Subject: Replacement screen assembly for our 13.3-inch laptop

Hello,

We repair and resell thin 13.3-inch laptops and keep running out of complete screen assemblies: the whole lid, ready to screw on and plug in. Please design one. We need about 200,000 a year and aim to pay no more than 80 dollars each. The display alone will take over half of that.

It must fit our base, which is 324 x 226 mm with 14 mm corners. The lid closes flush with it, with nothing more than 2 mm past the rear edge. The hinge axis lies 6.5 mm in from that edge and 2.5 mm below the deck. Each side has a flat seat 2.55 mm below the axis, with three M2.5 threads and two pins (drawing enclosed); seat centres are 271 mm apart. Behind the seats, and in a 250 mm trough between them, 10 mm round the axis is free. The display socket (3.3 and 12 V) is by the right hinge, and two 50 ohm Wi-Fi sockets are by the left. Steel plates lie under the deck 120 mm either side of centre, 12 mm from the front edge, one with a magnetic sleep switch.

Away from the hinges the lid may be 6.5 mm thick, and it may weigh 520 g. We want a full-HD picture, a camera with a light that shows when it is on, a room-light sensor, and Wi-Fi at 2.4 and 5 GHz.

The lid must stay at any angle, yet move with at most 4 N at its top edge when near upright, for 20,000 openings. It opens at least 120 degrees and stops by itself before 150. A 15 N push backwards at its top centre must not leave it visibly bent. Shut, it stays shut in a bag, and the screen keeps off the keys, which are level with the deck. Fully open, its lower edge comes down to the desk and must not scratch it.

Lids travel at -20 to 60 °C and are used indoors. Our workshops will replace cracked displays, so the display must come out without harming the lid.

## Design

## What the push and the weight ask of the hinges

The top edge is 219.5 mm from the axis. A 15 N push against the open stop gives 15 × 0.2195 = 3.3 N m, or 1.65 N m a hinge. This sizes everything from the cover to the hinge leaves.

The lid comes to 465 g, with its centre of mass about 0.10 m from the axis, so gravity turns it with at most 4.56 N × 0.10 m = 0.46 N m. The 4 N limit allows 4 × 0.2195 = 0.88 N m of friction. I sort each hinge to 0.30 to 0.40 N m and pair weak ones with strong ones, so a pair holds 0.66 to 0.80.

## A thin stack on a metal back

The display module is 3 mm thick. Round it go 0.8 mm of cover, 0.5 mm of tape, 0.1 mm of bezel tape, 0.9 mm of bezel and 0.2 mm of rubber above that: 5.5 mm.

A plastic cover could use the rest of the 6.5 mm and be 1.8 mm thick. Its bending stiffness goes with 2.4 GPa × 1.8³ = 14, against 70 GPa × 0.8³ = 36 for aluminium. It would be less than half as stiff, so the back is aluminium.

Milling the cover from plate would cut away about four fifths of the metal, lid after lid. The price aim rules that out. I draw it from 0.8 mm 5052-H32 sheet, which forms well. The tightest inside radius is 2.4 mm, three thicknesses, and the wall stands at 85 degrees so that it leaves the die.

## Getting the hinge moment into thin sheet

A hinge bracket bonded straight to the cover would load a strip 18.5 mm wide: 1,650 N mm / (18.5 × 0.8² / 6) = 840 MPa, several times the sheet's yield. Spread over the full 324 mm, both hinges together give only 95 MPa.

So each side gets a die-cast A380 mount, bonded to the cover: a seat under the bracket, a beam along the chin and a rail about 133 mm up the side. Inside radii of 4 and 3 mm ease the two corners that the moment turns. Three bosses locate the bracket and lengthen the M1.6 threads from 1.6 to 2.5 mm.

The bracket is 1 mm hardened C45 strip, bent up to meet the shaft's flat tail. Four rivets hold it: 1,650 N mm / 2.3 mm = 720 N, or about 100 MPa in each 1.5 mm rivet.

## Friction from sprung curls

A stack of friction washers would fit the trough. Six faces at 3 mm mean radius and friction 0.06 need 0.35 / (6 × 0.06 × 0.003) = 320 N of spring force. It could be adjusted, but it adds washers, springs and a nut to each hinge.

I curl the leaf itself instead. Two knuckles, each 6.1 mm long with a 3.10 mm bore, are sprung open by a 3.17 mm ground shaft and grip it. The friction then takes only two pieces, at the price of no adjustment.

A lug on the shaft runs between the curls. It keeps the lid within 0.2 mm each way sideways, and at 135 degrees it meets the leaf's edge. There it carries 1,650 / 2.05 = 805 N; bending at its root is 805 × 0.55 / (1.4 × 2.05² / 6) = 450 MPa before the notch effect. The shaft is therefore hardened 42CrMo4 with a 0.25 mm root radius.

## A way out for the Wi-Fi

The metal back shields anything behind it. Antennas behind the top bezel would stand at most 3.7 mm off the sheet, even in a lid 6.5 mm thick. The trough gives more height, so both antennas lie under a plastic hinge cover, 4.7 mm off the sheet. A copper foil joins each to the cover, which serves as ground plane. Conductive gaskets earth the cover to the brackets and the module.

The hinge cover is a PC-ABS channel, 240 x 10.5 mm, on four snap loops. Cables leave at its ends, close to the axis, so they twist and do not fold.

## Shutting, and touching the desk

A silicone line round the bezel lands on the deck first. It holds the bezel 0.2 mm and the module's face 1.2 mm off the base. Its foot lies under the bezel and its bead is squeezed into a groove, so it needs no glue.

Two 8 x 2 mm magnets face the base's steel plates. At about 2 N each they give 4 × 0.208 = 0.83 N m, against at most 0.80 N m of spring-back from the hinges. One also works the sleep switch. Two EPDM feet, keyed into notches in the lower rim, stand 1 mm proud of it and meet the desk.

## A display that comes out again

The module rests on two stretch-release strips whose dry ends stand 7.7 mm above it. Warm the bezel's tape, lift the bezel, pull the strips and draw the plug. The bezel window clears the picture by 0.8 mm a side, which covers 0.5 mm of play in the module's pocket and 0.2 mm at the bezel's pegs.

The camera board sits above the module with the sensor, activity LED and light sensor. A foam collar keeps the LED's light from the other two.

## Processes at 200,000 a year

- **Cover:** blank, draw, trim, notch, deburr, and paint with the bonding and earthing places masked.
- **Mounts:** die cast, drill and tap; they need 3 degrees of draft.
- **Frame, bezel, hinge cover:** injection moulded PC-ABS, with walls near 1 mm and 1 degree of draft.
- **Bumper and feet:** compression moulded.
- **Leaves and brackets:** progressive die, harden, nickel; the leaves' bores are lapped.
- **Shafts:** metal injection moulded, hardened, ground and blackened.
- **Foils, tapes, collar and window:** blanked or die cut.
- **Camera board and antennas:** etched FR4; the camera board's parts are reflowed.
- **Bought:** module, camera, LED, light sensor, plugs, cables, magnets, gaskets, screws and rivets.

## Order of assembly

1. Bond the mounts with heat-cured film while there is no plastic in the cover. Let it cool, then glue in the frame with an elastic adhesive that cures cold. Fit the feet, magnets and gaskets.
2. Build, run in, sort and pair the hinges; screw them down in a jig that lines up their axes.
3. Fit strips, camera and antennas, lay the cables, then plug in and seat the module.
4. Test. Roll in the bumper, tape on the bezel and snap on the hinge cover.

## Check against the brief

- **Outline:** met; 324 x 226 mm, with the feet 1 mm past the rear edge, where 2 are allowed.
- **Thickness:** met, 5.5 mm against 6.5. **Mass:** met, 465 g against 520.
- **Base interfaces:** met; leaf centres 271 mm apart, the hinge cover stays within 7.1 mm of the axis, and the feet swing within 9 mm of it, inside the free 10 mm.
- **Picture, camera, light sensor:** provided; to be tested. The camera board also needs a controller and regulators for the camera, and a socket for its five wires, which the program doesn't draw. Nor does it show the LED's wiring, which must tie it to the camera's supply so that it lights whenever the camera is on.
- **Wi-Fi:** to be tested. I estimate a return loss of only 5 to 6 dB at 2.4 GHz, so the antennas need trimming on the laptop.
- **Holds at any angle:** met when new, 0.66 against 0.46 N m.
- **Hand force near upright:** met, 0.80 / 0.2195 = 3.6 N at most when upright, and about 4 N at 10 degrees to either side.
- **20,000 openings:** to be tested. If 0.02 of the 0.07 mm grip wears away, two of the weakest hinges would fall to 0.60 × 5/7 = 0.43 N m together and might sink near shut. The sorting therefore also pairs weak hinges with strong ones, to at least 0.66 N m a lid. That leaves 0.66 × 5/7 = 0.47 N m, just enough if the test shows no more wear than this.
- **Opening:** met, stop at 135 degrees, between 120 and 150.
- **15 N push:** to be tested. In the middle I estimate 105 MPa in the mounts, against a yield of 160. At a corner, which the brief doesn't ask for, the near mount may yield locally from about 11 N, with a very small set. The top edge also springs back some 20 mm under the full push.
- **Stays shut:** missed upside down at full spring-back. There the lid's weight adds up to 0.46 N m, and 0.80 + 0.46 = 1.26 N m beats the magnets' 0.83, so the lid can gape. They must pull more than 1.26 / (2 × 0.208) = 3.0 N each; stronger ones have to be sized with the base's plates, then tested. Even on edge, the present magnets' margin is thin.
- **Screen off the keys:** 1.2 mm clear with nothing pressing on the lid. A push of 5 to 6 N on the middle of the back closes the 0.5 mm gap behind the module; to be tested.
- **Desk:** to be tested.
- **-20 to 60 °C:** to be tested. Plastic on aluminium bows the lid slightly, and the frame's glue must stretch.
- **Display replacement:** provided for; to be tried.
- **80 dollars:** not costed; pieces, tooling and assembly must be priced and added up before release. The drawn cover, two-piece friction and standard module serve it.

A groove 0.8 mm wide and 0.7 mm deep for the bumper's bead would leave the frame only 0.75 mm thick beside the mounts' rails. I make it 0.6 mm wide and 0.5 mm deep, which leaves nearly 0.9 mm; only the lip inside the bumper's foot, 0.4 mm high, stays 0.75 mm thick. Over the 145 mm of the mounts' sides that is still thin and hard to fill, so the filling has to be tried, and so has the hold of the small bead. The bezel may show faint sinks over its pegs.

design.py (build123d, millimetres) builds the pieces and their assembly, and ends with product, the parts list, where each made piece names the folder of its shop programs. Its other words: bodies: what moves as one, the first standing still; joins: how the copies of a body hold; joints: a tree, each at 0 in the pose drawn; holds_by: the pair that keeps a setting, or hand, or load; stops: copies that meet at the end of a range; cables: drawn only; order: each copy with the way it comes from, and how far; show: about six seconds of the product at work; stands: false if it is held, hung or bolted down; mounted: what a wall, door or bench holds; part_of: the larger machine; yearly: how many are made in a year; spec: the ratings, loads, sizes and flows of such a product.

FILE: design.py
"""Display lid of a 13.3-inch laptop."""
from functools import cache
from math import cos, radians, sin, tan

from build123d import *


# Back cover; its edge is a wide sweep, a tight radius and a short wall
WIDTH, LENGTH, CORNER, RIM = 324, 226, 14, 4.5
SHEET = 0.8
SWEEP_R, SWEEP_ANGLE, EDGE_R, WALL_ANGLE = 15, 25, 3.2, 85  # the back's profile

# All mouldings
WALL, DRAFT, BLEND, PLAY = 1, 1, 0.25, 0.2

# Bezel and bumper; insets count from the cover's outline, and from LOWER_Y at the hinge edge
LOWER_Y, LOWER_CORNER = -101.2, 12
DECK, BEZEL = 4.3, 0.9  # the frame's top and the bezel's thickness
BEZEL_INSET, BUMPER_INSET, BUMPER_WIDTH, BUMPER_HEIGHT = 2, 1, 0.8, 1.6
BUMPER_FOOT = 0.5  # it lies in a rebate of the frame, caught under the bezel
BEAD, GROOVE, BEAD_R, BEAD_INSET = (0.75, 0.32), (0.6, 0.5), 0.15, 2.85  # width, depth; small, to leave the frame nearly 0.9 thick beside the mounts: the frame's groove squeezes the bead under the foot by a fifth, and the bezel shuts it in
BEAD_GAP, BEAD_GAP_X = 30, 100  # the bead stops where harness and brackets pass under the foot
ACTIVE, ACTIVE_Y, ACTIVE_CLEAR = (293.8, 165.2), 8.7, 0.8
CAMERA_Y, CAMERA_OPENING, SENSOR_X, SENSOR_OPENING, LED_X = 101.3, 3.3, -15, 2.6, 8
LED_OPENING = 1  # the thinnest core pin
PEG_D, PEG_LENGTH = 1.5, 1.5
TOP_PEG, CHIN_PEG = (90, CAMERA_Y), (149, -89)
PEGS = [(side * x, y) for side in (-1, 1) for x, y in (TOP_PEG, CHIN_PEG)]

# Display module and what lies round it
PANEL, PANEL_Y, PANEL_PLAY = (306, 177.5, 3), 6.5, 0.5
DRIVER, SOCKET_X, SOCKET_RECESS = (160, 10, 2), 40, (27, 5)  # driver board and its socket
PLUG, PLUG_GRIP = (21, 6, 1), 0.04  # eDP plug, 30 contacts at 0.5 pitch
TAPE, STRIP, STRIP_X, STRIP_Y, PAD_CORNER = 0.5, (12, 179), 135, 13.5, 1  # stretch-release strips, whose dry ends stand out above the module
BOARD, CAMERA_BOARD = 0.8, (76, 8.4)
BAY_STUB = 4  # the rib between module and camera bay is left only at the bay's ends, where it locates the board
CAMERA_SOCKET_X, SOCKET_PITCH, RIBBON_X, RIBBON_SLOT, WIRE = 35, 0.8, 44, 6, 0.3  # the harness's flat branch to the camera
FILM, FILM_X, LED_COLLAR, LED_WELL = (22, 6, 0.2), -8, (9, 9, 3), 3
MAGNET_D, MAGNET_HEIGHT, MAGNET_X = 8, 2, 120  # they hold the lid shut with 2 N each on the base's steel keepers, and one trips its Hall sensor
PANEL_GASKET, PANEL_GASKET_Y, HINGE_GASKET, HINGE_GASKET_AT = (20, 5, 0.7), -70, (4, 4, 2.8), (97, -87)  # they earth the cover; free sizes

# Inner frame
FRAME_INSET, FRAME_WALL, BOND = 1, 1.5, 0.1  # BOND is the thickness of glue, adhesive film and tape
LAND_INSET, LAND = 3, 3  # the land for the bezel's tape
HARNESS_SLOT, LEAD_SLOTS = (87.5, 2), [(21, 3), (-68, 3)]  # cables cross the lower wall here; x, width
GUIDES, GUIDE_HEIGHT = (-74, -2, 73), 5.2  # ribs that lead the hinge cover on, before its loops meet the barbs
LEAD_GRIP, LEAD_GRIP_AT = 2, (GUIDES[0], -105, 3.5)  # the slot that pinches the antenna leads

# Hinge mounts: a seat for the bracket, a beam along the chin, and a rail up the side
SEAT, STEP_X, HEEL_Y, RAIL_X, RAIL_END = 2, 121, -104, 158, 50
HEEL, SEAT_NOTCH = (93.5, 114), (100.5, -90.5)
HEEL_R = 4  # the hinge's moment passes this corner into the beam; the step stands clear of it
RELIEF, RELIEF_R = (12, 3), 3  # length, depth: the radius at the rail's root is let into the beam, clear of the module's corner
BOSS_D, CAST_DRAFT, CORE_DRAFT, CAST_R = 3, 3, 8, 0.8  # the bosses locate the bracket and lengthen the threads

# Hinge cover, which stands a little to the right; antennas; feet
CHANNEL_LENGTH, CHANNEL_WIDTH, CHANNEL_HEIGHT, CHANNEL_AT = 240, 10.5, 7.7, (3.5, -105.8)
END_NOTCH = [(-2.6, 0, 0), (4.1, 0, 0), (3.6, 5.7, 2.2), (-2.3, 5.7, 0.5)]  # y, z, radius
LOOPS, LOOP, LOOP_DROP, LOOP_EYE = (-90, -20, 10, 76), (6, 1), 3, (3.8, 2)  # snap loops, uneven so that it goes on one way only
BARB_TURNS, BARB_WIDTHS = (0, 180, 180, 0), (3, 3.6, 3, 3)  # the barbs face both ways, and the wide one locates it endwise
BARB_Z, BARB = 2.1, [(0, 0), (0, 2.2), (-0.8, 0.7), (-0.8, 0.5)]  # the lower ramp keeps the loop sprung and lets go under a firm pull
ANTENNA, ANTENNAS, ANTENNA_Z, ANTENNA_FEED = (36, 7), (-41.5, 48.5), 5.5, (-13.25, -2)
ANTENNA_PEG, ANTENNA_PEGS = 1.2, [(-8, -1), (13, -1)]
FOIL, FOIL_R, FOIL_WIDTH, FOIL_TAB, FOIL_FOOT, FOIL_Y = 0.1, 0.3, 3, 3, 6, 1.5
FOOT, FOOT_X, FOOT_PROUD, FOOT_Z, FOOT_R = (5, 2.7, 2.5), 114.5, 1, 2.8, 0.6
DOVETAIL = [(-1, RIM + 0.1, 0), (-1.8, 3.4, 0.3), (1.8, 3.4, 0.3), (1, RIM + 0.1, 0)]  # keys a foot into the rim; x, z, radius

# Hinges; x runs outward along the axis, from the inner end of the knuckles
AXIS_Y, AXIS_Z, HINGE_X, OPENING = -106.5, 8, 128.5, 135
OVERTRAVEL = 15  # with no base in the way, the leaves go so far past shut, until they lie on the bezel
STEEL, BORE = 1, 3.1
GRIP = 0.07  # the shaft springs the curls open by so much: 0.34 N m a hinge with grease of friction 0.06, and 0.28 at 0.05
LEAF_WIDTH, LEAF_LENGTH, KNUCKLE_GAP = 14, 16.2, 1.8
CURLS = (240, 300)  # inner and outer; the two hinges' curls are mirror images
LEAF_STEP, LEAF_EAR = (-1.2, 11, 12.8), (10.3, 7.4, 8.4)  # x, and the y at which each begins and ends
LEAF_HOLES = [(2.6, 4.6, 2.7), (11.4, 4.6, 2.7), (7, 13.3, 2.7), (2.2, 13.3, 2.2), (7, 6.8, 1.8)]  # three M2.5 base screws, two locating pins
LUG, LUG_ENTRY = (1.4, 2.05, 2.7), 269  # the stop; turned so far from it, it passes through the inner curl's slot
STOP_Y, LUG_R = 0.6, 0.25  # the leaf's edge that the lug meets, set back to clear the radius at the lug's root
COLLAR_D, COLLAR, COLLAR_SLOPE, SHANK = 4, (-3.8, -2.2), 0.8, (2.6, 3)
NECK_D, NECK_R, LEAD_IN = 3, 1, (0.6, 0.25)
TAIL, TAIL_HEIGHT = (-34, -15.5), 4.6
RIVET_D, RIVET_HOLE, RIVETS = 1.5, 1.6, (-31.5, -27, -22.5, -18)
SCREW_D, SCREW_LENGTH, SCREW_HEAD, SCREWS = 1.6, 2.6, (4.6, 0.4), [(-30, 11), (-19, 11), (-21, 18.5)]
BEND_R, BRACKET_TOE, TOE_R = 1.5, 22, 2

# Free ends of the cables
BOARD_PLUG, TAB, TAB_X = (16, 5, 1.2), (12.5, 8.5, 0.2), 2
WRAP_LENGTH, WRAP_THICK = 8.5, 1.6
WRAP = [(-10.5, -1.5, 0.3), (-4.5, -2.5, 3), (7.5, 1.5, 0.5), (8, WRAP_LENGTH, 0), (-8, WRAP_LENGTH, 0), (-8.3, 3, 4)]
PLUG_AT, PLUG_TILT, PLUG_TURN = (122.5, -94, 22), 53, -12
COAX_PLUGS = [((-139.8, -40, 25.5), 25), ((-141.8, -42.4, 23), 65)]  # place, heading

FRAME_Z = SHEET + BOND
FLOOR = FRAME_Z + WALL
SEAT_Z = FRAME_Z + SEAT
BEZEL_Z = DECK + BOND
BUMPER_Z = BEZEL_Z - BUMPER_FOOT
LOWER_WALL, CHIN = LOWER_Y + FRAME_INSET, LOWER_Y + LAND_INSET + LAND
PANEL_Z = SHEET + TAPE
PANEL_EDGE = PANEL_Y - PANEL[1] / 2
POCKET = [size + 2 * PANEL_PLAY for size in PANEL[:2]]
CATCHES = [Pos(CHANNEL_AT[0] + x, CHANNEL_AT[1]) * Rot(0, 0, turn) * Pos(0, LOOP[1] / 2 + PLAY) for x, turn in zip(LOOPS, BARB_TURNS)]
FOIL_PLACES = [(x - ANTENNA[0] / 2, CHANNEL_AT[1] + FOIL_Y) for x in ANTENNAS]
FOIL_HEIGHT = ANTENNA_Z + BOARD - FRAME_Z
BRACKET_Z = SEAT_Z - AXIS_Z
BEND_Y, BEND_Z = SHANK[0] / 2 + STEEL + BEND_R, BRACKET_Z + STEEL + BEND_R
RIVET_GRIP = SHANK[0] + STEEL
TRAVEL = OPENING + OVERTRAVEL
KNUCKLE = (LEAF_WIDTH - KNUCKLE_GAP) / 2
SCREW_HOLE = BOSS_D + PLAY
BOSSES = [(HINGE_X + x, AXIS_Y + y) for x, y in SCREWS]
UP, DOWN = (Align.CENTER, Align.CENTER, Align.MIN), (Align.CENTER, Align.CENTER, Align.MAX)
AHEAD = (Align.CENTER, Align.MIN, Align.MIN)


def rounded(corners):
    """A face through corners (x, y, radius)."""
    with BuildSketch() as face:
        Polygon(*[c[:2] for c in corners], align=None)
        for x, y, radius in corners:
            if radius:
                fillet(face.vertices().sort_by_distance((x, y, 0))[0], radius)
    return face.sketch


def outline(inset):
    """The outline that bezel, bumper and frame share."""
    x, top, low = WIDTH / 2 - inset, LENGTH / 2 - inset, LOWER_Y + inset
    upper, lower = CORNER - inset, LOWER_CORNER - inset
    return rounded([(-x, low, lower), (x, low, lower), (x, top, upper), (-x, top, upper)])


def bead(width, depth):
    """The form of the bumper's bead and of its groove: a ring under the foot, near its inner edge."""
    with BuildPart() as ring:
        with BuildSketch():
            add(outline(BEAD_INSET - width))
            add(outline(BEAD_INSET), mode=Mode.SUBTRACT)
        extrude(amount=-depth)
        fillet(ring.edges().group_by(Axis.Z)[0], BEAD_R)
    return ring.part


@cache
def dish(inset, top=RIM, play=0):
    """The solid form of the cover, inset by so much, and narrower by play on each side."""
    bend, wall = radians(SWEEP_ANGLE), radians(WALL_ANGLE)
    rise = SWEEP_R - (SWEEP_R - EDGE_R) * cos(bend) - EDGE_R * cos(wall)
    edge = (SWEEP_R - EDGE_R) * sin(bend) + EDGE_R * sin(wall) + (RIM - rise) / tan(wall) + play
    with BuildPart() as body:
        with BuildSketch(Plane.XY.offset(inset)) as flat:
            RectangleRounded(WIDTH - 2 * edge, LENGTH - 2 * edge, CORNER - edge)
        extrude(amount=top - inset)
        with BuildSketch(Plane.XZ):
            with BuildLine():
                wide = JernArc((WIDTH / 2 - edge, inset), (1, 0), SWEEP_R - inset, SWEEP_ANGLE)
                tight = JernArc(wide @ 1, wide % 1, EDGE_R - inset, WALL_ANGLE - SWEEP_ANGLE)
                side = PolarLine(tight @ 1, (top - (tight @ 1).Y) / sin(wall), WALL_ANGLE)
                Polyline(side @ 1, (WIDTH / 2 - edge, top), wide @ 0)
            make_face()
        sweep(path=flat.sketch.wire())
    return body.part


@cache
def make_back_cover():
    with BuildPart() as cover:
        add(dish(0))
        add(dish(SHEET), mode=Mode.SUBTRACT)
        with BuildSketch(Plane.XZ.offset(LENGTH / 2)):
            with Locations((-FOOT_X, 0), (FOOT_X, 0)):
                add(rounded(DOVETAIL))
        extrude(amount=FOOT[1], both=True, mode=Mode.SUBTRACT)
    return cover.part


def mount_outline():
    low, high, inner = CHIN + PLAY, PANEL_EDGE - PANEL_PLAY, POCKET[0] / 2
    corners = [(HEEL[0], HEEL_Y), (HEEL[1], HEEL_Y), (HEEL[1], low, HEEL_R), (RAIL_X, low, LOWER_CORNER - LAND_INSET - WALL), (RAIL_X, RAIL_END), (inner, RAIL_END),
               (inner, high - RELIEF[1], RELIEF_R), (inner - RELIEF[0], high), (SEAT_NOTCH[0], high), SEAT_NOTCH, (HEEL[0], SEAT_NOTCH[1])]
    return rounded([corner if len(corner) == 3 else (*corner, CAST_R) for corner in corners])


def mount_blank(side):
    with BuildPart() as blank:
        with BuildSketch(Plane.XY.offset(DECK)):
            add(mount_outline())
        extrude(amount=-DECK, taper=CAST_DRAFT)
        add(dish(FRAME_Z, play=PLAY), mode=Mode.INTERSECT)
        if side < 0:
            mirror(about=Plane.YZ, mode=Mode.REPLACE)
    return blank.part


def make_mount(side, drilled=True):
    with BuildPart() as mount:
        add(mount_blank(1))
        with BuildSketch(Plane.XZ):
            lean = DECK * tan(radians(CORE_DRAFT))
            add(rounded([(0, SEAT_Z, 0), (STEP_X, SEAT_Z, CAST_R), (STEP_X + lean, SEAT_Z + DECK, 0), (0, SEAT_Z + DECK, 0)]))
        extrude(amount=LENGTH, mode=Mode.SUBTRACT)
        with BuildSketch(Plane.XY.offset(SEAT_Z)):
            with Locations(*BOSSES):
                Circle(BOSS_D / 2)
        extrude(amount=STEEL - BOND, taper=CAST_DRAFT)
        if drilled:
            with Locations(*[(*place, DECK) for place in BOSSES]):
                Hole(SCREW_D / 2, DECK)
            with Locations((*CHIN_PEG, DECK)):
                Hole(PEG_D / 2 + PLAY, DECK)
        if side < 0:
            mirror(about=Plane.YZ, mode=Mode.REPLACE)
    return mount.part


def make_left_mount():
    return make_mount(-1)


def make_right_mount():
    return make_mount(1)


def frame_blank():
    """The frame's outside: the bezel's outline, and a tongue under the hinge cover."""
    with BuildPart() as blank:
        with BuildSketch(Plane.XY.offset(DECK)):
            add(outline(FRAME_INSET))
        extrude(amount=-DECK, taper=DRAFT)
        with BuildSketch(Plane.XY.offset(DECK)):
            with Locations((CHANNEL_AT[0], CHANNEL_AT[1] - CHANNEL_WIDTH / 2)):
                Rectangle(CHANNEL_LENGTH, CHANNEL_WIDTH + FRAME_WALL, align=AHEAD[:2])
        extrude(amount=-DECK, taper=DRAFT)
        add(dish(FRAME_Z, play=PLAY), mode=Mode.INTERSECT)
    return blank.part


def frame_hollows():
    """What is open to the frame's underside: windows under the barbs, and a groove that cores out the lower wall."""
    middle, heel = (LOWER_WALL + CHIN) / 2, (HEEL[0], HEEL[1] + HEEL_R / 2)
    with BuildPart() as hollows:
        with Locations(*CATCHES):
            Box(LOOP[0] + WALL, LOOP[1] + WALL + 2 * PLAY, BARB_Z + BARB[-1][1], align=(Align.CENTER, Align.MAX, Align.MIN))
        with BuildSketch():
            with Locations((0, middle)):
                Rectangle(WIDTH - 2 * CORNER, CHIN - LOWER_WALL - 2 * FRAME_WALL)
            for x, width in (HARNESS_SLOT, *LEAD_SLOTS, *[(side * sum(heel) / 2, heel[1] - heel[0]) for side in (-1, 1)]):
                with Locations((x, middle)):
                    Rectangle(width + 2 * FRAME_WALL, LAND, mode=Mode.SUBTRACT)
        extrude(amount=BUMPER_Z - GROOVE[1] - WALL, taper=DRAFT)
    return hollows.part


def make_frame():
    deck, channel_y = Plane.XY.offset(DECK), CHANNEL_AT[1]
    magnets, bosses = ([(side * x, CAMERA_Y) for side in (-1, 1)] for x in (MAGNET_X, TOP_PEG[0]))
    with BuildPart() as troughs:
        with BuildSketch(deck):
            add(outline(LAND_INSET + LAND))
            with Locations((CHANNEL_AT[0], LOWER_WALL)):
                Rectangle(CHANNEL_LENGTH - 2 * FRAME_WALL, LOWER_WALL - channel_y + CHANNEL_WIDTH / 2 - FRAME_WALL, align=(Align.CENTER, Align.MAX))
            # left standing: the rib round the module, pads for the magnets, bosses for the bezel's pegs, and the guides' roots
            with Locations((0, PANEL_Y)):
                Rectangle(POCKET[0] + 2 * WALL, POCKET[1] + 2 * WALL, mode=Mode.SUBTRACT)
            with Locations(*magnets):
                Rectangle(MAGNET_D + 2 * FRAME_WALL, 2 * MAGNET_D, mode=Mode.SUBTRACT)
            with Locations(*[(x, channel_y) for x in GUIDES]):
                Rectangle(FRAME_WALL, CHANNEL_WIDTH + 2 * WALL, mode=Mode.SUBTRACT)
            with Locations(*bosses):
                Circle(PEG_D / 2 + WALL + PLAY, mode=Mode.SUBTRACT)
        extrude(amount=-DECK, taper=DRAFT)
        add(dish(FLOOR, play=PLAY), mode=Mode.INTERSECT)
    with BuildPart() as guides:
        with BuildSketch(deck):
            with Locations(*[(x, channel_y) for x in GUIDES]):
                Rectangle(FRAME_WALL, CHANNEL_WIDTH)
        extrude(amount=GUIDE_HEIGHT, taper=DRAFT)
        add(Pos(*CHANNEL_AT, DECK) * arch(WALL + PLAY), mode=Mode.INTERSECT)
    with BuildPart() as frame:
        add(frame_blank())
        add(troughs.part, mode=Mode.SUBTRACT)
        add(guides.part)
        with Locations(LEAD_GRIP_AT):
            Box(2 * FRAME_WALL, LEAD_GRIP, 2 * GUIDE_HEIGHT, align=UP, mode=Mode.SUBTRACT)
        # rebate and groove for the bumper
        with BuildSketch(Plane.XY.offset(BUMPER_Z)):
            add(outline(FRAME_INSET - BOND))
            add(outline(LAND_INSET), mode=Mode.SUBTRACT)
        extrude(amount=BUMPER_HEIGHT, mode=Mode.SUBTRACT)
        add(Pos(Z=BUMPER_Z) * bead(*GROOVE), mode=Mode.SUBTRACT)
        # ribs that carry the antennas on pegs
        pegs = [(at + x, channel_y + y, ANTENNA_Z) for at in ANTENNAS for x, y in ANTENNA_PEGS]
        with BuildSketch(Plane.XY.offset(ANTENNA_Z)):
            with Locations(*[(peg[0], channel_y) for peg in pegs]):
                Rectangle(FRAME_WALL, ANTENNA[1] - 2 * WALL)
        extrude(amount=FLOOR - PLAY - ANTENNA_Z, taper=-DRAFT)
        with Locations(*pegs):
            Cylinder(ANTENNA_PEG / 2, WALL, align=UP)
        # catches for the hinge cover
        add(frame_hollows(), mode=Mode.SUBTRACT)
        for catch, width in zip(CATCHES, BARB_WIDTHS):
            with Locations(catch * Pos(Z=FLOOR - PLAY)):
                Box(LOOP[0], WALL, DECK - FLOOR + PLAY, align=AHEAD)
            with BuildSketch(catch * Pos(Z=BARB_Z) * Plane.YZ.location):
                Polygon(*BARB, align=None)
            extrude(amount=width / 2, both=True)
        # openings for the mounts, the module and its driver board, the camera, its ribbon and the strips' ends, the cables and the foils
        bay = [size + 2 * PLAY for size in CAMERA_BOARD]
        with BuildSketch(Plane.XY.offset(SHEET)):
            add(offset(mount_outline(), PLAY, mode=Mode.PRIVATE))
            mirror(about=Plane.YZ)
            with Locations((0, PANEL_Y - RELIEF[1] / 2)):
                Rectangle(POCKET[0], POCKET[1] + RELIEF[1])
            with Locations((0, CHIN)):
                Rectangle(2 * STEP_X, PANEL_Y - CHIN, align=AHEAD[:2])
            with Locations((0, CAMERA_Y)):
                Rectangle(*bay)
            for x, width in ((0, bay[0] - 2 * BAY_STUB), (RIBBON_X, RIBBON_SLOT), (-STRIP_X, STRIP[0] + WALL), (STRIP_X, STRIP[0] + WALL)):
                with Locations((x, CAMERA_Y - WALL)):
                    Rectangle(width, bay[1] + 2 * WALL)
            for x, width in (HARNESS_SLOT, *LEAD_SLOTS):
                with Locations((x, HEEL_Y)):
                    Rectangle(width, PANEL_EDGE - HEEL_Y, align=AHEAD[:2])
            with Locations(*[(x - FOIL_FOOT / 2, y) for x, y in FOIL_PLACES]):
                Rectangle(FOIL_FOOT + WALL, FOIL_WIDTH + WALL)
        extrude(amount=DECK, taper=-DRAFT, mode=Mode.SUBTRACT)
        with Locations(*[(*place, DECK) for place in bosses]):
            Hole(PEG_D / 2 + PLAY, DECK - FLOOR)
        with Locations(*[(*place, DECK) for place in magnets]):
            Hole(MAGNET_D / 2 + PLAY, MAGNET_HEIGHT)
    return frame.part


def make_bezel():
    with BuildPart() as bezel:
        with BuildSketch():
            add(outline(BEZEL_INSET))
        extrude(amount=BEZEL, taper=DRAFT)
        with BuildSketch():
            with Locations((0, ACTIVE_Y)):
                RectangleRounded(*[size + 2 * ACTIVE_CLEAR for size in ACTIVE], 0.5)
            with Locations((0, CAMERA_Y)):
                RectangleRounded(CAMERA_OPENING, CAMERA_OPENING, 0.4)
            for x, across in ((SENSOR_X, SENSOR_OPENING), (LED_X, LED_OPENING)):
                with Locations((x, CAMERA_Y)):
                    Circle(across / 2)
        extrude(amount=BEZEL, taper=-DRAFT, mode=Mode.SUBTRACT)
        face = bezel.faces().sort_by(Axis.Z)[-1]
        fillet(face.outer_wire().edges() + face.inner_wires().sort_by(SortBy.LENGTH)[-1].edges(), BLEND)
        with BuildSketch():
            with Locations(*PEGS):
                Circle(PEG_D / 2)
        extrude(amount=-PEG_LENGTH, taper=DRAFT)
        fillet(bezel.edges(Select.LAST).group_by(Axis.Z)[-1], BLEND)
    return bezel.part

def make_bumper():
    with BuildPart() as bumper:
        with BuildSketch():
            add(outline(BUMPER_INSET))
            add(outline(BUMPER_INSET + BUMPER_WIDTH), mode=Mode.SUBTRACT)
        extrude(amount=BUMPER_HEIGHT)
        fillet(bumper.edges().group_by(Axis.Z)[-1], BUMPER_WIDTH / 3)
        with BuildSketch():
            add(outline(BUMPER_INSET))
            add(outline(LAND_INSET), mode=Mode.SUBTRACT)
        extrude(amount=BUMPER_FOOT)
        add(bead(*BEAD))
        with Locations((-BEAD_GAP_X, LOWER_Y), (BEAD_GAP_X, LOWER_Y)):
            Box(BEAD_GAP, 4 * LAND_INSET, GROOVE[1], align=DOWN, mode=Mode.SUBTRACT)
    return bumper.part

def arch(inset):
    """The solid form of the hinge cover, inset by so much."""
    half, lean = CHANNEL_WIDTH / 2 - inset, radians(DRAFT)
    radius = (half * cos(lean) - (CHANNEL_HEIGHT - inset) * sin(lean)) / (1 - sin(lean))
    with BuildPart() as body:
        with BuildSketch():
            Rectangle(CHANNEL_LENGTH - 2 * inset, 2 * half + 2)
        extrude(amount=CHANNEL_HEIGHT + 1, taper=DRAFT)
        with BuildSketch(Plane.YZ):
            with BuildLine():
                y, z = radius * cos(lean), CHANNEL_HEIGHT - inset - radius * (1 - sin(lean))
                Polyline((-y, z), (-half, 0), (half, 0), (y, z))
                ThreePointArc((y, z), (0, CHANNEL_HEIGHT - inset), (-y, z))
            make_face()
        extrude(amount=CHANNEL_LENGTH, both=True, mode=Mode.INTERSECT)
    return body.part


def loop_eyes(reach=1):
    """The eyes of the hinge cover's snap loops."""
    with BuildPart() as eyes:
        with Locations(*[(x, -LOOP[1], -LOOP_EYE[1]) for x in LOOPS]):
            Box(LOOP_EYE[0], LOOP[1] + reach, LOOP_EYE[1], align=AHEAD)
    return eyes.part


def end_notches():
    """Where shafts and cables leave the hinge cover."""
    with BuildPart() as notches:
        for side in (-1, 1):
            with BuildSketch(Plane.YZ.offset(side * CHANNEL_LENGTH / 2)):
                add(rounded(END_NOTCH))
            extrude(amount=2 * WALL, both=True)
    return notches.part


def make_hinge_cover():
    with BuildPart() as cover:
        add(arch(0))
        fillet(cover.edges().filter_by(lambda e: abs(e.center().X) > CHANNEL_LENGTH / 4 and e.center().Z > 0.1), WALL / 2)
        add(arch(WALL), mode=Mode.SUBTRACT)
        add(end_notches(), mode=Mode.SUBTRACT)
        with BuildSketch(Plane.XY.offset(-LOOP_DROP)):
            with Locations(*[(x, 0) for x in LOOPS]):
                Rectangle(*LOOP)
        extrude(amount=LOOP_DROP + CHANNEL_HEIGHT - WALL / 2, taper=-DRAFT / 2)
        add(loop_eyes(), mode=Mode.SUBTRACT)
    return cover.part


def make_foot():
    """It sits astride the rim, and its neck fills the dovetail."""
    with BuildPart() as foot:
        with Locations((0, -FOOT_PROUD, FOOT_Z)):
            Box(*FOOT, align=AHEAD)
        fillet(foot.edges() - foot.edges().group_by(Axis.Y)[-1], FOOT_R)
        with Locations((FOOT_X, LENGTH / 2)):
            add(make_back_cover(), mode=Mode.SUBTRACT)
        with Locations((0, SHEET)):
            Box(FOOT[0], FOOT[1], DOVETAIL[1][1], align=AHEAD, mode=Mode.SUBTRACT)
    return foot.part


def leaf_corners(side):
    """The flat of a leaf, from the root of its outer knuckle to that of its inner one. The left leaf is cut back behind an ear."""
    step_x, step_from, step_to = LEAF_STEP
    ear_x, ear_from, ear_to = LEAF_EAR
    outer = [(LEAF_WIDTH, ear_from, 0.8), (ear_x, ear_to, 0.6), (ear_x, LEAF_LENGTH, 1)] if side < 0 else [(LEAF_WIDTH, LEAF_LENGTH, 1)]
    return [(LEAF_WIDTH, 0, 0), *outer, (step_x, LEAF_LENGTH, 2), (step_x, step_to, 0.8), (0, step_from, 0.8), (0, 0, 0)]


def make_leaf(side):
    """As it stands with the lid shut."""
    with BuildPart() as leaf:
        with BuildSketch(Plane.XY.offset(BORE / 2)):
            add(rounded(leaf_corners(side)))
            for x, y, across in LEAF_HOLES:
                with Locations((x, y)):
                    Circle(across / 2, mode=Mode.SUBTRACT)
            with Locations((LEAF_WIDTH / 2, 0)):
                Rectangle(KNUCKLE_GAP, 2 * STOP_Y, mode=Mode.SUBTRACT)
        extrude(amount=STEEL)
        for x, curl in zip((0, KNUCKLE + KNUCKLE_GAP), CURLS):
            with BuildSketch(Plane.XZ):
                with Locations((x, BORE / 2)):
                    Rectangle(KNUCKLE, STEEL, align=Align.MIN)
            revolve(axis=Axis.X, revolution_arc=curl)
        if side < 0:
            mirror(about=Plane.YZ, mode=Mode.REPLACE)
    return leaf.part


def make_left_leaf():
    return make_leaf(-1)


def make_right_leaf():
    return make_leaf(1)


def make_shaft(side, stock=0):
    """stock: what the journals are given for grinding."""
    journal, neck, collar, foot = (BORE + GRIP) / 2 + stock, NECK_D / 2, COLLAR_D / 2, COLLAR[0] - COLLAR_SLOPE
    with BuildPart() as shaft:
        with BuildSketch():
            add(rounded([(foot, 0, 0), (LEAF_WIDTH, 0, 0), (LEAF_WIDTH, BORE / 2 - LEAD_IN[1], 0), (LEAF_WIDTH - LEAD_IN[0], journal, 0), (0, journal, 0), (0, neck, 0),
                         (COLLAR[1] + COLLAR_SLOPE, neck, NECK_R), (COLLAR[1], collar, 0), (COLLAR[0], collar, 0), (foot, collar - COLLAR_SLOPE, 0)]))
            with Locations((KNUCKLE, neck)):
                Rectangle(KNUCKLE_GAP, journal, align=Align.MIN, mode=Mode.SUBTRACT)
        revolve(axis=Axis.X)
        # stop lug; it meets the leaf between the curls, so that they share its load
        with BuildSketch(Pos(LEAF_WIDTH / 2) * Rot(OPENING, 0, 0) * Plane.YZ.location) as lug:
            Circle(neck)
            with Locations((STOP_Y, 0)):
                Rectangle(*LUG[1:], align=(Align.MAX, Align.MIN))
            fillet(lug.vertices().sort_by_distance((STOP_Y, neck, 0))[0], LUG_R)
        extrude(amount=LUG[0] / 2, both=True)
        # flat shank, and the tail for the rivets
        high, low = TAIL_HEIGHT / 2, SHANK[1] / 2
        half = [(sum(COLLAR) / 2, low, 0), (TAIL[1] + 2, low, 2), (TAIL[1], high, 1), (TAIL[0], high, 0.8)]
        with BuildSketch(Plane.XZ):
            add(rounded(half + [(x, -z, r) for x, z, r in reversed(half)]))
            with Locations(*[(x, 0) for x in RIVETS]):
                Circle(RIVET_HOLE / 2, mode=Mode.SUBTRACT)
        extrude(amount=SHANK[0] / 2, both=True)
        if side < 0:
            mirror(about=Plane.YZ, mode=Mode.REPLACE)
    return shaft.part


def make_left_shaft():
    return make_shaft(-1)


def make_right_shaft():
    return make_shaft(1)


def make_bracket(side):
    with BuildPart() as bracket:
        with BuildSketch(Plane.XY.offset(BRACKET_Z)):
            add(rounded([(TAIL[0], BEND_Y, 0), (TAIL[1], BEND_Y, 0), (TAIL[1], BRACKET_TOE, TOE_R), (TAIL[0], BRACKET_TOE, TOE_R)]))
            with Locations(*SCREWS):
                Circle(SCREW_HOLE / 2, mode=Mode.SUBTRACT)
        extrude(amount=STEEL)
        with BuildSketch(Plane.XZ.offset(-BEND_Y)):
            with Locations((TAIL[0], BRACKET_Z)):
                Rectangle(TAIL[1] - TAIL[0], STEEL, align=Align.MIN)
        revolve(axis=Axis((0, BEND_Y, BEND_Z), (-1, 0, 0)), revolution_arc=90)
        with BuildSketch(Plane.XZ.offset(-SHANK[0] / 2)):
            add(rounded([(TAIL[0], BEND_Z, 0), (TAIL[1], BEND_Z, 0), (TAIL[1], TAIL_HEIGHT / 2, 1), (TAIL[0], TAIL_HEIGHT / 2, 1)]))
            with Locations(*[(x, 0) for x in RIVETS]):
                Circle(RIVET_HOLE / 2, mode=Mode.SUBTRACT)
        extrude(amount=-STEEL)
        if side < 0:
            mirror(about=Plane.YZ, mode=Mode.REPLACE)
    return bracket.part


def make_left_bracket():
    return make_bracket(-1)


def make_right_bracket():
    return make_bracket(1)


def slab(length, width, thickness, holes=(), across=0):
    with BuildPart() as piece:
        with BuildSketch():
            RectangleRounded(length, width, PAD_CORNER)
            for hole in holes:
                with Locations(hole):
                    Circle(across / 2, mode=Mode.SUBTRACT)
        extrude(amount=thickness)
    return piece.part


def make_panel_strip():
    return slab(*STRIP, TAPE)


def make_camera_pad():
    return slab(CAMERA_BOARD[0] - 1, CAMERA_BOARD[1] - 1, TAPE)


def make_camera_window():
    return slab(*FILM)


def make_led_collar():  # keeps the LED's light from the lens and the sensor; free height
    return slab(*LED_COLLAR, [(0, 0)], LED_WELL)


def make_camera_board():
    return slab(*CAMERA_BOARD, BOARD)


def make_antenna():
    return slab(*ANTENNA, BOARD, ANTENNA_PEGS, ANTENNA_PEG + 2 * PLAY)


def make_antenna_foil():  # makes the cover the antenna's ground plane
    near, far, outer = -FOIL_R, -FOIL_R - FOIL, FOIL_R + FOIL
    with BuildPart() as foil:
        with BuildSketch(Plane.XZ):
            add(rounded([(-FOIL_FOOT, 0, 0), (near, 0, outer), (near, FOIL_HEIGHT, FOIL_R), (FOIL_TAB, FOIL_HEIGHT, 0),
                         (FOIL_TAB, FOIL_HEIGHT + FOIL, 0), (far, FOIL_HEIGHT + FOIL, outer), (far, FOIL, FOIL_R), (-FOIL_FOOT, FOIL, 0)]))
        extrude(amount=FOIL_WIDTH / 2, both=True)
    return foil.part


# Bought parts
def make_display():
    with BuildPart() as display:
        Box(*PANEL, align=UP)
        with Locations((0, -PANEL[1] / 2, 0)):
            Box(*DRIVER, align=(Align.CENTER, Align.MAX, Align.MIN))
        with Locations((SOCKET_X, -PANEL[1] / 2 - DRIVER[1])):
            Box(*SOCKET_RECESS, DRIVER[2], align=AHEAD, mode=Mode.SUBTRACT)
        with Locations((SOCKET_X, -PANEL[1] / 2 - DRIVER[1] + SOCKET_RECESS[1], DRIVER[2] / 2)):
            Box(PLUG[0], PLUG[1], PLUG[2] - PLUG_GRIP, mode=Mode.SUBTRACT)
    return display.part


def make_camera():
    with BuildPart() as camera:
        Box(5, 5, 1.4, align=UP)
        Cylinder(1.4, 1.9, align=UP)
        with Locations((0, 0, 1.7)):
            Cylinder(0.6, 0.2, align=UP, mode=Mode.SUBTRACT)
    return camera.part


def make_activity_led():
    return Box(1.6, 0.8, 0.6, align=UP)


def make_light_sensor():
    return Box(2, 2, 0.6, align=UP)


def make_panel_plug():
    return Box(*PLUG)


def make_board_plug():
    with BuildPart() as plug:
        Box(*BOARD_PLUG, align=(Align.CENTER, Align.MIN, Align.CENTER))
        with Locations((0, BOARD_PLUG[1], -BOARD_PLUG[2] / 2)):
            Box(BOARD_PLUG[0] - 3, 3, BOARD_PLUG[2], mode=Mode.SUBTRACT)
    return plug.part


def make_plug_wrap():
    with BuildPart() as wrap:
        with BuildSketch():
            add(rounded(WRAP))
        extrude(amount=WRAP_THICK / 2, both=True)
    return wrap.part


def make_pull_tab():
    return Box(*TAB, align=AHEAD)


def make_coax_plug():
    with BuildPart() as plug:
        Cylinder(1.1, 1.4)
        Box(1.3, 3, 1.3, align=(Align.CENTER, Align.MAX, Align.CENTER))
        with Locations((0, 0, 0.7)):
            Cylinder(0.75, 1.4, mode=Mode.SUBTRACT)
    return plug.part


def make_screw():
    with BuildPart() as screw:
        Cylinder(SCREW_HEAD[0] / 2, SCREW_HEAD[1], align=UP)
        Cylinder(SCREW_D / 2, SCREW_LENGTH, align=DOWN)
        with Locations((0, 0, -0.3)):
            for turn in (0, 90):
                Box(1.2, 0.3, 1, rotation=(0, 0, turn), align=UP, mode=Mode.SUBTRACT)
    return screw.part


def make_panel_gasket():
    return Box(*PANEL_GASKET, align=UP)


def make_hinge_gasket():
    return Box(*HINGE_GASKET, align=UP)


def make_rivet():
    head, height = 0.875 * RIVET_D, 0.6 * RIVET_D
    with BuildPart() as rivet:
        with BuildSketch(Plane.XZ):
            with BuildLine():
                Polyline((head, 0), (RIVET_D / 2, 0), (RIVET_D / 2, -RIVET_GRIP), (head, -RIVET_GRIP))
                TangentArc((0, -RIVET_GRIP - height), (head, -RIVET_GRIP), tangent=(1, 0))
                Line((0, -RIVET_GRIP - height), (0, height))
                TangentArc((0, height), (head, 0), tangent=(1, 0))
            make_face()
        revolve(axis=Axis.Z)
    return rivet.part


def make_magnet():
    with BuildPart() as magnet:
        Cylinder(MAGNET_D / 2, MAGNET_HEIGHT, align=UP)
        chamfer(magnet.edges().filter_by(GeomType.CIRCLE), 0.15)
    return magnet.part


left, right = Pos(-HINGE_X, AXIS_Y, AXIS_Z), Pos(HINGE_X, AXIS_Y, AXIS_Z)
plug_place = Pos(PLUG_AT) * Rot(0, 0, PLUG_TURN) * Rot(PLUG_TILT, 0, 0)
coax_places = [Pos(at) * Rot(0, 0, heading) for at, heading in COAX_PLUGS]
socket = Vector(SOCKET_X, PANEL_EDGE - DRIVER[1] + SOCKET_RECESS[1], PANEL_Z + DRIVER[2] / 2)

if __name__ == "__main__":
    rivet, screw, magnet, gasket = make_rivet(), make_screw(), make_magnet(), make_hinge_gasket()
    foot, strip, antenna, foil, coax_plug = make_foot(), make_panel_strip(), make_antenna(), make_antenna_foil(), make_coax_plug()
    assembly = Compound(children=[
        Location() * make_back_cover(),  # Back cover-1
        Location() * make_frame(),  # Inner frame-1
        Location() * make_left_mount(),  # Left mount-1
        Location() * make_right_mount(),  # Right mount-1
        Pos(0, 0, BEZEL_Z) * make_bezel(),  # Bezel-1
        Pos(0, 0, BUMPER_Z) * make_bumper(),  # Rim bumper-1
        Pos(*CHANNEL_AT, DECK) * make_hinge_cover(),  # Hinge cover-1
        *[Pos(side * FOOT_X, -LENGTH / 2) * foot for side in (-1, 1)],  # Foot
        left * Rot(OPENING, 0, 0) * make_left_leaf(),  # Left leaf-1
        right * Rot(OPENING, 0, 0) * make_right_leaf(),  # Right leaf-1
        left * make_left_shaft(),  # Left shaft-1
        right * make_right_shaft(),  # Right shaft-1
        left * make_left_bracket(),  # Left bracket-1
        right * make_right_bracket(),  # Right bracket-1
        *[Pos(side * (HINGE_X + x), AXIS_Y - SHANK[0] / 2, AXIS_Z) * Rot(90, 0, 0) * rivet for side in (-1, 1) for x in RIVETS],  # Rivet
        *[Pos(side * x, y, SEAT_Z + STEEL) * screw for side in (-1, 1) for x, y in BOSSES],  # Bracket screw
        *[Pos(side * HINGE_GASKET_AT[0], HINGE_GASKET_AT[1], SHEET) * gasket for side in (-1, 1)],  # Hinge gasket
        *[Pos(side * MAGNET_X, CAMERA_Y, DECK - MAGNET_HEIGHT) * magnet for side in (-1, 1)],  # Magnet
        *[Pos(side * STRIP_X, STRIP_Y, SHEET) * strip for side in (-1, 1)],  # Panel strip
        Pos(0, PANEL_GASKET_Y, SHEET) * make_panel_gasket(),  # Panel gasket-1
        Pos(0, PANEL_Y, PANEL_Z) * make_display(),  # Display module-1
        Pos(socket) * make_panel_plug(),  # Panel plug-1
        Pos(0, CAMERA_Y, SHEET) * make_camera_pad(),  # Camera pad-1
        Pos(0, CAMERA_Y, PANEL_Z) * make_camera_board(),  # Camera board-1
        Pos(0, CAMERA_Y, PANEL_Z + BOARD) * make_camera(),  # Camera-1
        Pos(LED_X, CAMERA_Y, PANEL_Z + BOARD) * make_activity_led(),  # Activity LED-1
        Pos(SENSOR_X, CAMERA_Y, PANEL_Z + BOARD) * make_light_sensor(),  # Light sensor-1
        Pos(LED_X, CAMERA_Y, PANEL_Z + BOARD) * make_led_collar(),  # LED collar-1
        Pos(FILM_X, CAMERA_Y, BEZEL_Z - FILM[2]) * make_camera_window(),  # Camera window-1
        *[Pos(x, CHANNEL_AT[1], ANTENNA_Z) * antenna for x in ANTENNAS],  # Antenna
        *[Pos(*at, FRAME_Z) * foil for at in FOIL_PLACES],  # Antenna foil
        *[place * coax_plug for place in coax_places],  # Antenna plug
        plug_place * make_plug_wrap(),  # Plug wrap-1
        plug_place * Pos(0, WRAP_LENGTH) * make_board_plug(),  # Board plug-1
        plug_place * Pos(TAB_X, WRAP_LENGTH + BOARD_PLUG[1]) * make_pull_tab(),  # Pull tab-1
    ])


def copies(name, *numbers):
    return [f"{name}-{n}" for n in numbers]


def cable(across, finish, points):
    """A cable on the lid that runs smoothly through the points."""
    points = [Vector(p) for p in points]
    legs = [b - a for a, b in zip(points, points[1:])]
    ways = [before * before.length + after * after.length for before, after in zip(legs[:1] + legs, legs + legs[-1:])]
    return {"d": across, "finish": finish, "through": [["lid", list(p), list(way.normalized())] for p, way in zip(points, ways)]}


def antenna_lead(k):
    """From the feed of antenna k down past its foil, out at the hinge cover's left end, and through the sleeves to its plug.
    The right one runs on the cover, behind the lower wall, to keep clear of the left antenna."""
    feed = Vector(ANTENNAS[k], CHANNEL_AT[1], ANTENNA_Z + BOARD + 0.6) + Vector(ANTENNA_FEED)
    inside = [feed, feed + Vector(-4.5, 0), feed + Vector(-9, 0, -2.5)]
    (right, _), (left, _) = LEAD_SLOTS
    bypass = [(right + 1, -106, 2.8), (right, -103, 2.6), (right, -97, 1.8), (right - 4, -93.2, 1.4), (right - 10, -93.2, 1.4),
              (left + 10, -93.2, 1.4), (left + 4, -93.2, 1.4), (left, -97, 1.8), (left, -101, 2.6)] * k
    grip = [Vector(LEAD_GRIP_AT) + Vector(dx, k - 0.5, 0.7) for dx in (FRAME_WALL, -FRAME_WALL)]
    out = [(x, -103.4 + 1.1 * k, 5.4) for x in (-82, -94, -112)] + [(-117.5, -103 + 0.7 * k, 6 + 0.7 * k)]
    bundle = [Vector(p) + Vector(0.4, 0.2, 0.3) * (2 * k - 1) for p in [(-122.2, -100.2, 7.6), *SLEEVE, *LABEL]]
    return cable(1.13, "black rubber", inside + bypass + grip + out + bundle + [(coax_places[k] * Pos(0, -2)).position])


def camera_wire(n):
    """One of five fine wires that run from the camera board's socket, side by side behind the module, into the harness."""
    x = RIBBON_X + n * WIRE
    branch = [(CAMERA_SOCKET_X + 2, CAMERA_Y + n * SOCKET_PITCH, 2.8), (x - 3, CAMERA_Y + n * WIRE, 2.5)] + [(x, y, SHEET + TAPE / 2) for y in (97, 90, -84, -90)]
    return cable(WIRE, "black rubber", branch + HARNESS + FREE_HARNESS)


# Cable runs: the antenna bundle's two sleeves, and the harness outside and inside
SLEEVE = [(-126, -96.6, 9), (-128.8, -87.7, 12), (-132, -80.3, 14), (-135.8, -76, 15), (-136.2, -71, 16), (-134.2, -63.6, 18)]
LABEL = [(-135.2, -54.8, 20), (-136.6, -46, 23)]
FREE_HARNESS = [(125.3, -102.5, 7.5), (125.4, -102, 11), (125.2, -100, 14.5), (122.8, -98.3, 17.5), (120, -96, 19.5), (plug_place * Pos(-3, 0)).position]
HARNESS = [(52, -93.7, 2.1), (79, -93.7, 2.1), (84.5, -91.8, 2.3), (HARNESS_SLOT[0], -95, 2.7), (HARNESS_SLOT[0], -101, 2.7), (89.5, -103.2, 3.9), (93.5, -102.8, 5.4),
           (114, -102.8, 5.4), (122.5, -103.3, 5.7)]

RIVET_COPIES = copies("Rivet", *range(1, 2 * len(RIVETS) + 1))
SCREW_COPIES = copies("Bracket screw", *range(1, 2 * len(SCREWS) + 1))
LEAVES = ["Left leaf-1", "Right leaf-1"]
MOUNTS = ["Left mount-1", "Right mount-1"]
GASKETS = ["Hinge gasket-1", "Hinge gasket-2", "Panel gasket-1"]
HARNESS_END = "eDP display harness, main-board end"
FREE_ENDS = ["Plug wrap-1", "Board plug-1", "Pull tab-1"]
ABOVE = {"from": [0, 0, 1], "travel": 20}
AXIS = {"at": [0, AXIS_Y, AXIS_Z], "axis": [1, 0, 0]}


def hinge_steps(name, side, n):
    """Each hinge is greased, run in, sorted to 0.30 to 0.40 N m and paired to at least 0.66 a lid; a jig holds the two in line while they are screwed down."""
    rivets = RIVET_COPIES[(n - 1) * len(RIVETS):n * len(RIVETS)]
    return [{"group": f"{name} hinge", "steps": [
        {"put": [f"{name} shaft-1"]},
        {"put": [f"{name} leaf-1"], "from": [side, 0, 0], "travel": 20, "turn": {**AXIS, "angle": -LUG_ENTRY}},
        {"put": [f"{name} bracket-1"], "from": [0, 1, 0], "travel": 10},
        {"put": rivets, "from": [0, -1, 0], "travel": 10}]},
        {"put": [f"@{name} hinge"], **ABOVE}]


product = {
    "name": "Laptop display lid, 13.3 inch",
    "yearly": 200000,

    "part_of": "laptop",
    "stands": False,
    "mounted": LEAVES,  # by screws that belong to the laptop's base
    "pieces": {
        "Back cover": {"folder": "back_cover", "material": "aluminium 5052-H32", "finish": "#e9e9ea paint"},
        "Left mount": {"folder": "left_mount", "material": "aluminium A380", "finish": "aluminium"},
        "Right mount": {"folder": "right_mount", "material": "aluminium A380", "finish": "aluminium"},
        "Inner frame": {"folder": "inner_frame", "material": "PC-ABS", "finish": "#dcdcdd plastic"},
        "Bezel": {"folder": "bezel", "material": "PC-ABS", "finish": "#ece8ee plastic"},
        "Rim bumper": {"folder": "rim_bumper", "material": "silicone", "finish": "#d9d9dc plastic"},
        "Hinge cover": {"folder": "hinge_cover", "material": "PC-ABS", "finish": "#e4e2e7 plastic"},
        "Foot": {"folder": "foot", "material": "rubber EPDM", "finish": "#d8d8d0 plastic"},
        "Left leaf": {"folder": "left_leaf", "material": "steel C45", "finish": "nickel"},
        "Right leaf": {"folder": "right_leaf", "material": "steel C45", "finish": "nickel"},
        "Left shaft": {"folder": "left_shaft", "material": "alloy steel 42CrMo4", "finish": "blackened steel"},
        "Right shaft": {"folder": "right_shaft", "material": "alloy steel 42CrMo4", "finish": "blackened steel"},
        "Left bracket": {"folder": "left_bracket", "material": "steel C45", "finish": "nickel"},
        "Right bracket": {"folder": "right_bracket", "material": "steel C45", "finish": "nickel"},
        "Panel strip": {"folder": "panel_strip", "material": "foam", "finish": "black foam"},
        "Camera pad": {"folder": "camera_pad", "material": "foam", "finish": "black foam"},
        "LED collar": {"folder": "led_collar", "material": "foam", "finish": "black foam"},
        "Camera window": {"folder": "camera_window", "material": "PC", "finish": "clear"},
        "Camera board": {"folder": "camera_board", "material": "FR4", "finish": "black plastic"},
        "Antenna": {"folder": "antenna", "material": "FR4", "finish": "green plastic"},
        "Antenna foil": {"folder": "antenna_foil", "material": "copper", "finish": "copper"},

        "Display module": {"bought": "13.3 inch LCD module 1920 x 1080, eDP 30-pin, LED backlight 12 V 3.5 W", "material": "glass", "finish": "#06070a plastic", "grams": 210},  # glass, films and a light guide in a case
        "Camera": {"bought": "720p MIPI image sensor with lens, 5 x 5, for reflow, 2.8 V and 1.8 V 0.1 W", "finish": "black plastic", "grams": 0.2},
        "Activity LED": {"bought": "white chip LED 1.6 x 0.8 x 0.6, for reflow, 3 V 0.01 W", "finish": "#f2e9c0 plastic", "grams": 0.002},
        "Light sensor": {"bought": "ambient light sensor 2 x 2 x 0.6, for reflow, 3.3 V", "finish": "black plastic", "grams": 0.005},
        "Panel plug": {"bought": "eDP harness plug with lock bar, 30 contacts at 0.5 pitch", "finish": "stainless steel", "grams": 0.4},
        "Board plug": {"bought": HARNESS_END, "finish": "nickel", "grams": 0.4},
        "Plug wrap": {"bought": HARNESS_END, "finish": "black rubber", "grams": 0.3},
        "Pull tab": {"bought": HARNESS_END, "finish": "clear", "grams": 0.05},
        "Antenna plug": {"bought": "MHF4L coaxial plug, 50 ohm, crimped on its 1.13 lead", "finish": "brass", "grams": 0.05},
        "Bracket screw": {"bought": "wafer-head screw M1.6x2.6, cross recess, with thread lock", "material": "steel", "finish": "blackened steel",
                          "threads": [{"male": True, "d": SCREW_D, "pitch": 0.35, "from": [0, 0, 0], "to": [0, 0, -SCREW_LENGTH]}]},
        "Rivet": {"bought": "RIVET 1.5x3.6", "material": "steel"},  # named by its grip; it is 6 long before it is set
        "Magnet": {"bought": "MAGNET 8x2"},
        "Hinge gasket": {"bought": "conductive fabric-over-foam gasket 4 x 4 x 2.8, self-adhesive", "material": "foam", "finish": "grey foam"},
        "Panel gasket": {"bought": "conductive foam pad 20 x 5 x 0.7, self-adhesive", "material": "foam", "finish": "grey foam"},
    },
    "bodies": {
        "base": LEAVES,
        "lid": [f"{name}-1" for name in ("Back cover", "Inner frame", "Left mount", "Right mount", "Bezel", "Rim bumper", "Hinge cover", "Left shaft", "Right shaft", "Left bracket",
                                         "Right bracket", "Display module", "Panel plug", "Panel gasket", "Camera pad", "Camera board", "Camera", "Activity LED", "Light sensor", "LED collar", "Camera window")]
        + FREE_ENDS  # free plugs hang on their cables
        + [c for name in ("Foot", "Magnet", "Hinge gasket", "Panel strip", "Antenna", "Antenna foil", "Antenna plug") for c in copies(name, 1, 2)]
        + RIVET_COPIES + SCREW_COPIES,
    },
    "joins": [
        *[[c, "Back cover-1", "glue"] for c in MOUNTS],  # heat-cured structural film, on bare metal; it doesn't run into the threads
        ["Inner frame-1", "Back cover-1", "glue"],  # elastic two-part acrylic, cured at room temperature; as a paste it fills the gap of up to 0.3 along the cover's edge
        *[[c, "Back cover-1", "glue"] for c in copies("Foot", 1, 2)],
        *[[c, "Inner frame-1", "glue"] for c in ("Magnet-1", "Magnet-2", "Antenna-1", "Antenna-2")],
        *[[f"Antenna foil-{n}", f"Antenna-{n}", "solder"] for n in (1, 2)],
        ["Panel plug-1", "Display module-1", "press"],  # pushed in and held by its lock bar
        *[[c, "Camera board-1", "solder"] for c in ("Camera-1", "Activity LED-1", "Light sensor-1")],
        ["Hinge cover-1", "Inner frame-1", "snap"],
        # the rest are self-adhesive or on double-sided tape
        *[[c, "Back cover-1", "glue"] for c in ("Panel strip-1", "Panel strip-2", "Camera pad-1")],
        *[[c, "Back cover-1", "glue"] for c in (*GASKETS, "Antenna foil-1", "Antenna foil-2")],  # conductive adhesive, on bare metal
        *[[c, "Display module-1", "glue"] for c in copies("Panel strip", 1, 2)],
        *[[c, "Bezel-1", "glue"] for c in ("Inner frame-1", *MOUNTS, "Display module-1", "Camera window-1")],  # the tape lets go when warmed
        *[[c, "Camera board-1", "glue"] for c in ("Camera pad-1", "LED collar-1")],
        *[[c, "Board plug-1", "glue"] for c in ("Plug wrap-1", "Pull tab-1")],
    ],
    "joints": [{"name": "close", "type": "hinge", "on": "base", "moves": "lid", **AXIS, "range": [0, TRAVEL],  # on the laptop it ends at OPENING, where the bumper lands on the base
                "holds_by": ["Right leaf-1", "Right shaft-1"]}],  # the left leaf grips its shaft alike
    "stops": [{"joint": "close", "at": at, "between": [f"{name} leaf-1", other]} for name in ("Left", "Right") for at, other in ((0, f"{name} shaft-1"), (TRAVEL, "Bezel-1"))],
    "cables": [
        cable(2.3, "black rubber", [socket + Vector(0, -PLUG[1] / 2), socket + Vector(3, -5.2), *HARNESS, *FREE_HARNESS]),
        *[camera_wire(n) for n in range(-2, 3)],  # they end in a plug in the camera board's socket
        *[antenna_lead(k) for k in (0, 1)],  # core and braid are soldered to their two pads
        # the rest are wraps round these cables
        cable(3.6, "black rubber", FREE_HARNESS),
        cable(2.9, "#b5a48e plastic", SLEEVE),
        cable(2.4, "#a3a69e plastic", LABEL),
    ],
    "order": [
        {"put": ["Back cover-1"]},
        {"put": MOUNTS, **ABOVE},  # placed by a jig and cured hot, before any plastic is in the cover
        {"put": ["Inner frame-1"], **ABOVE},  # once the cover has cooled
        {"put": ["Foot-1", "Foot-2"], **ABOVE},
        {"put": ["Magnet-1", "Magnet-2", *GASKETS], **ABOVE},
        *hinge_steps("Left", -1, 1),
        *hinge_steps("Right", 1, 2),
        {"put": SCREW_COPIES, **ABOVE},
        {"put": ["Camera pad-1", "Panel strip-1", "Panel strip-2"], **ABOVE},
        {"group": "camera", "steps": [{"put": ["Camera board-1"]}, {"put": ["Camera-1", "Activity LED-1", "Light sensor-1"], **ABOVE}, {"put": ["LED collar-1"], **ABOVE}]},
        {"put": ["@camera"], **ABOVE},
        *[{"group": f"antenna {n}", "steps": [{"put": [f"Antenna-{n}"]}, {"put": [f"Antenna foil-{n}"], **ABOVE}]} for n in (1, 2)],
        *[{"put": [f"@antenna {n}"], **ABOVE} for n in (1, 2)],
        {"group": "display", "steps": [{"put": ["Display module-1"]}, {"put": ["Panel plug-1"], "from": [0, -1, 0], "travel": 10}]},
        {"put": ["@display"], **ABOVE},
        {"group": "bezel", "steps": [{"put": ["Bezel-1"]}, {"put": ["Camera window-1"], "from": [0, 0, -1], "travel": 10}]},
        {"put": ["Rim bumper-1"], **ABOVE},  # its bead is rolled into the groove, which holds it while the bezel goes on
        {"put": ["@bezel"], **ABOVE},
        {"put": ["Hinge cover-1"], **ABOVE},
        # the free plugs come on their cables, which are laid before the bezel and held aside until now
        {"put": ["Antenna plug-1", "Antenna plug-2"], **ABOVE},
        {"put": FREE_ENDS, **ABOVE},
    ],
    "show": [{"light": True, "seconds": 1}, {"move": {"close": OPENING}, "seconds": 2.5}, {"move": {"close": 0}, "seconds": 2.5}],
    "spec": {"size": [WIDTH, None, None], "grams": 465, "volts": 12, "watts": 4,  # the backlight's volts; logic and camera take 3.3, and the main board fuses both
             "loads": [{"joint": "close", "newtons": 15}]},  # at the top edge, against the open stop, with the base held down
}
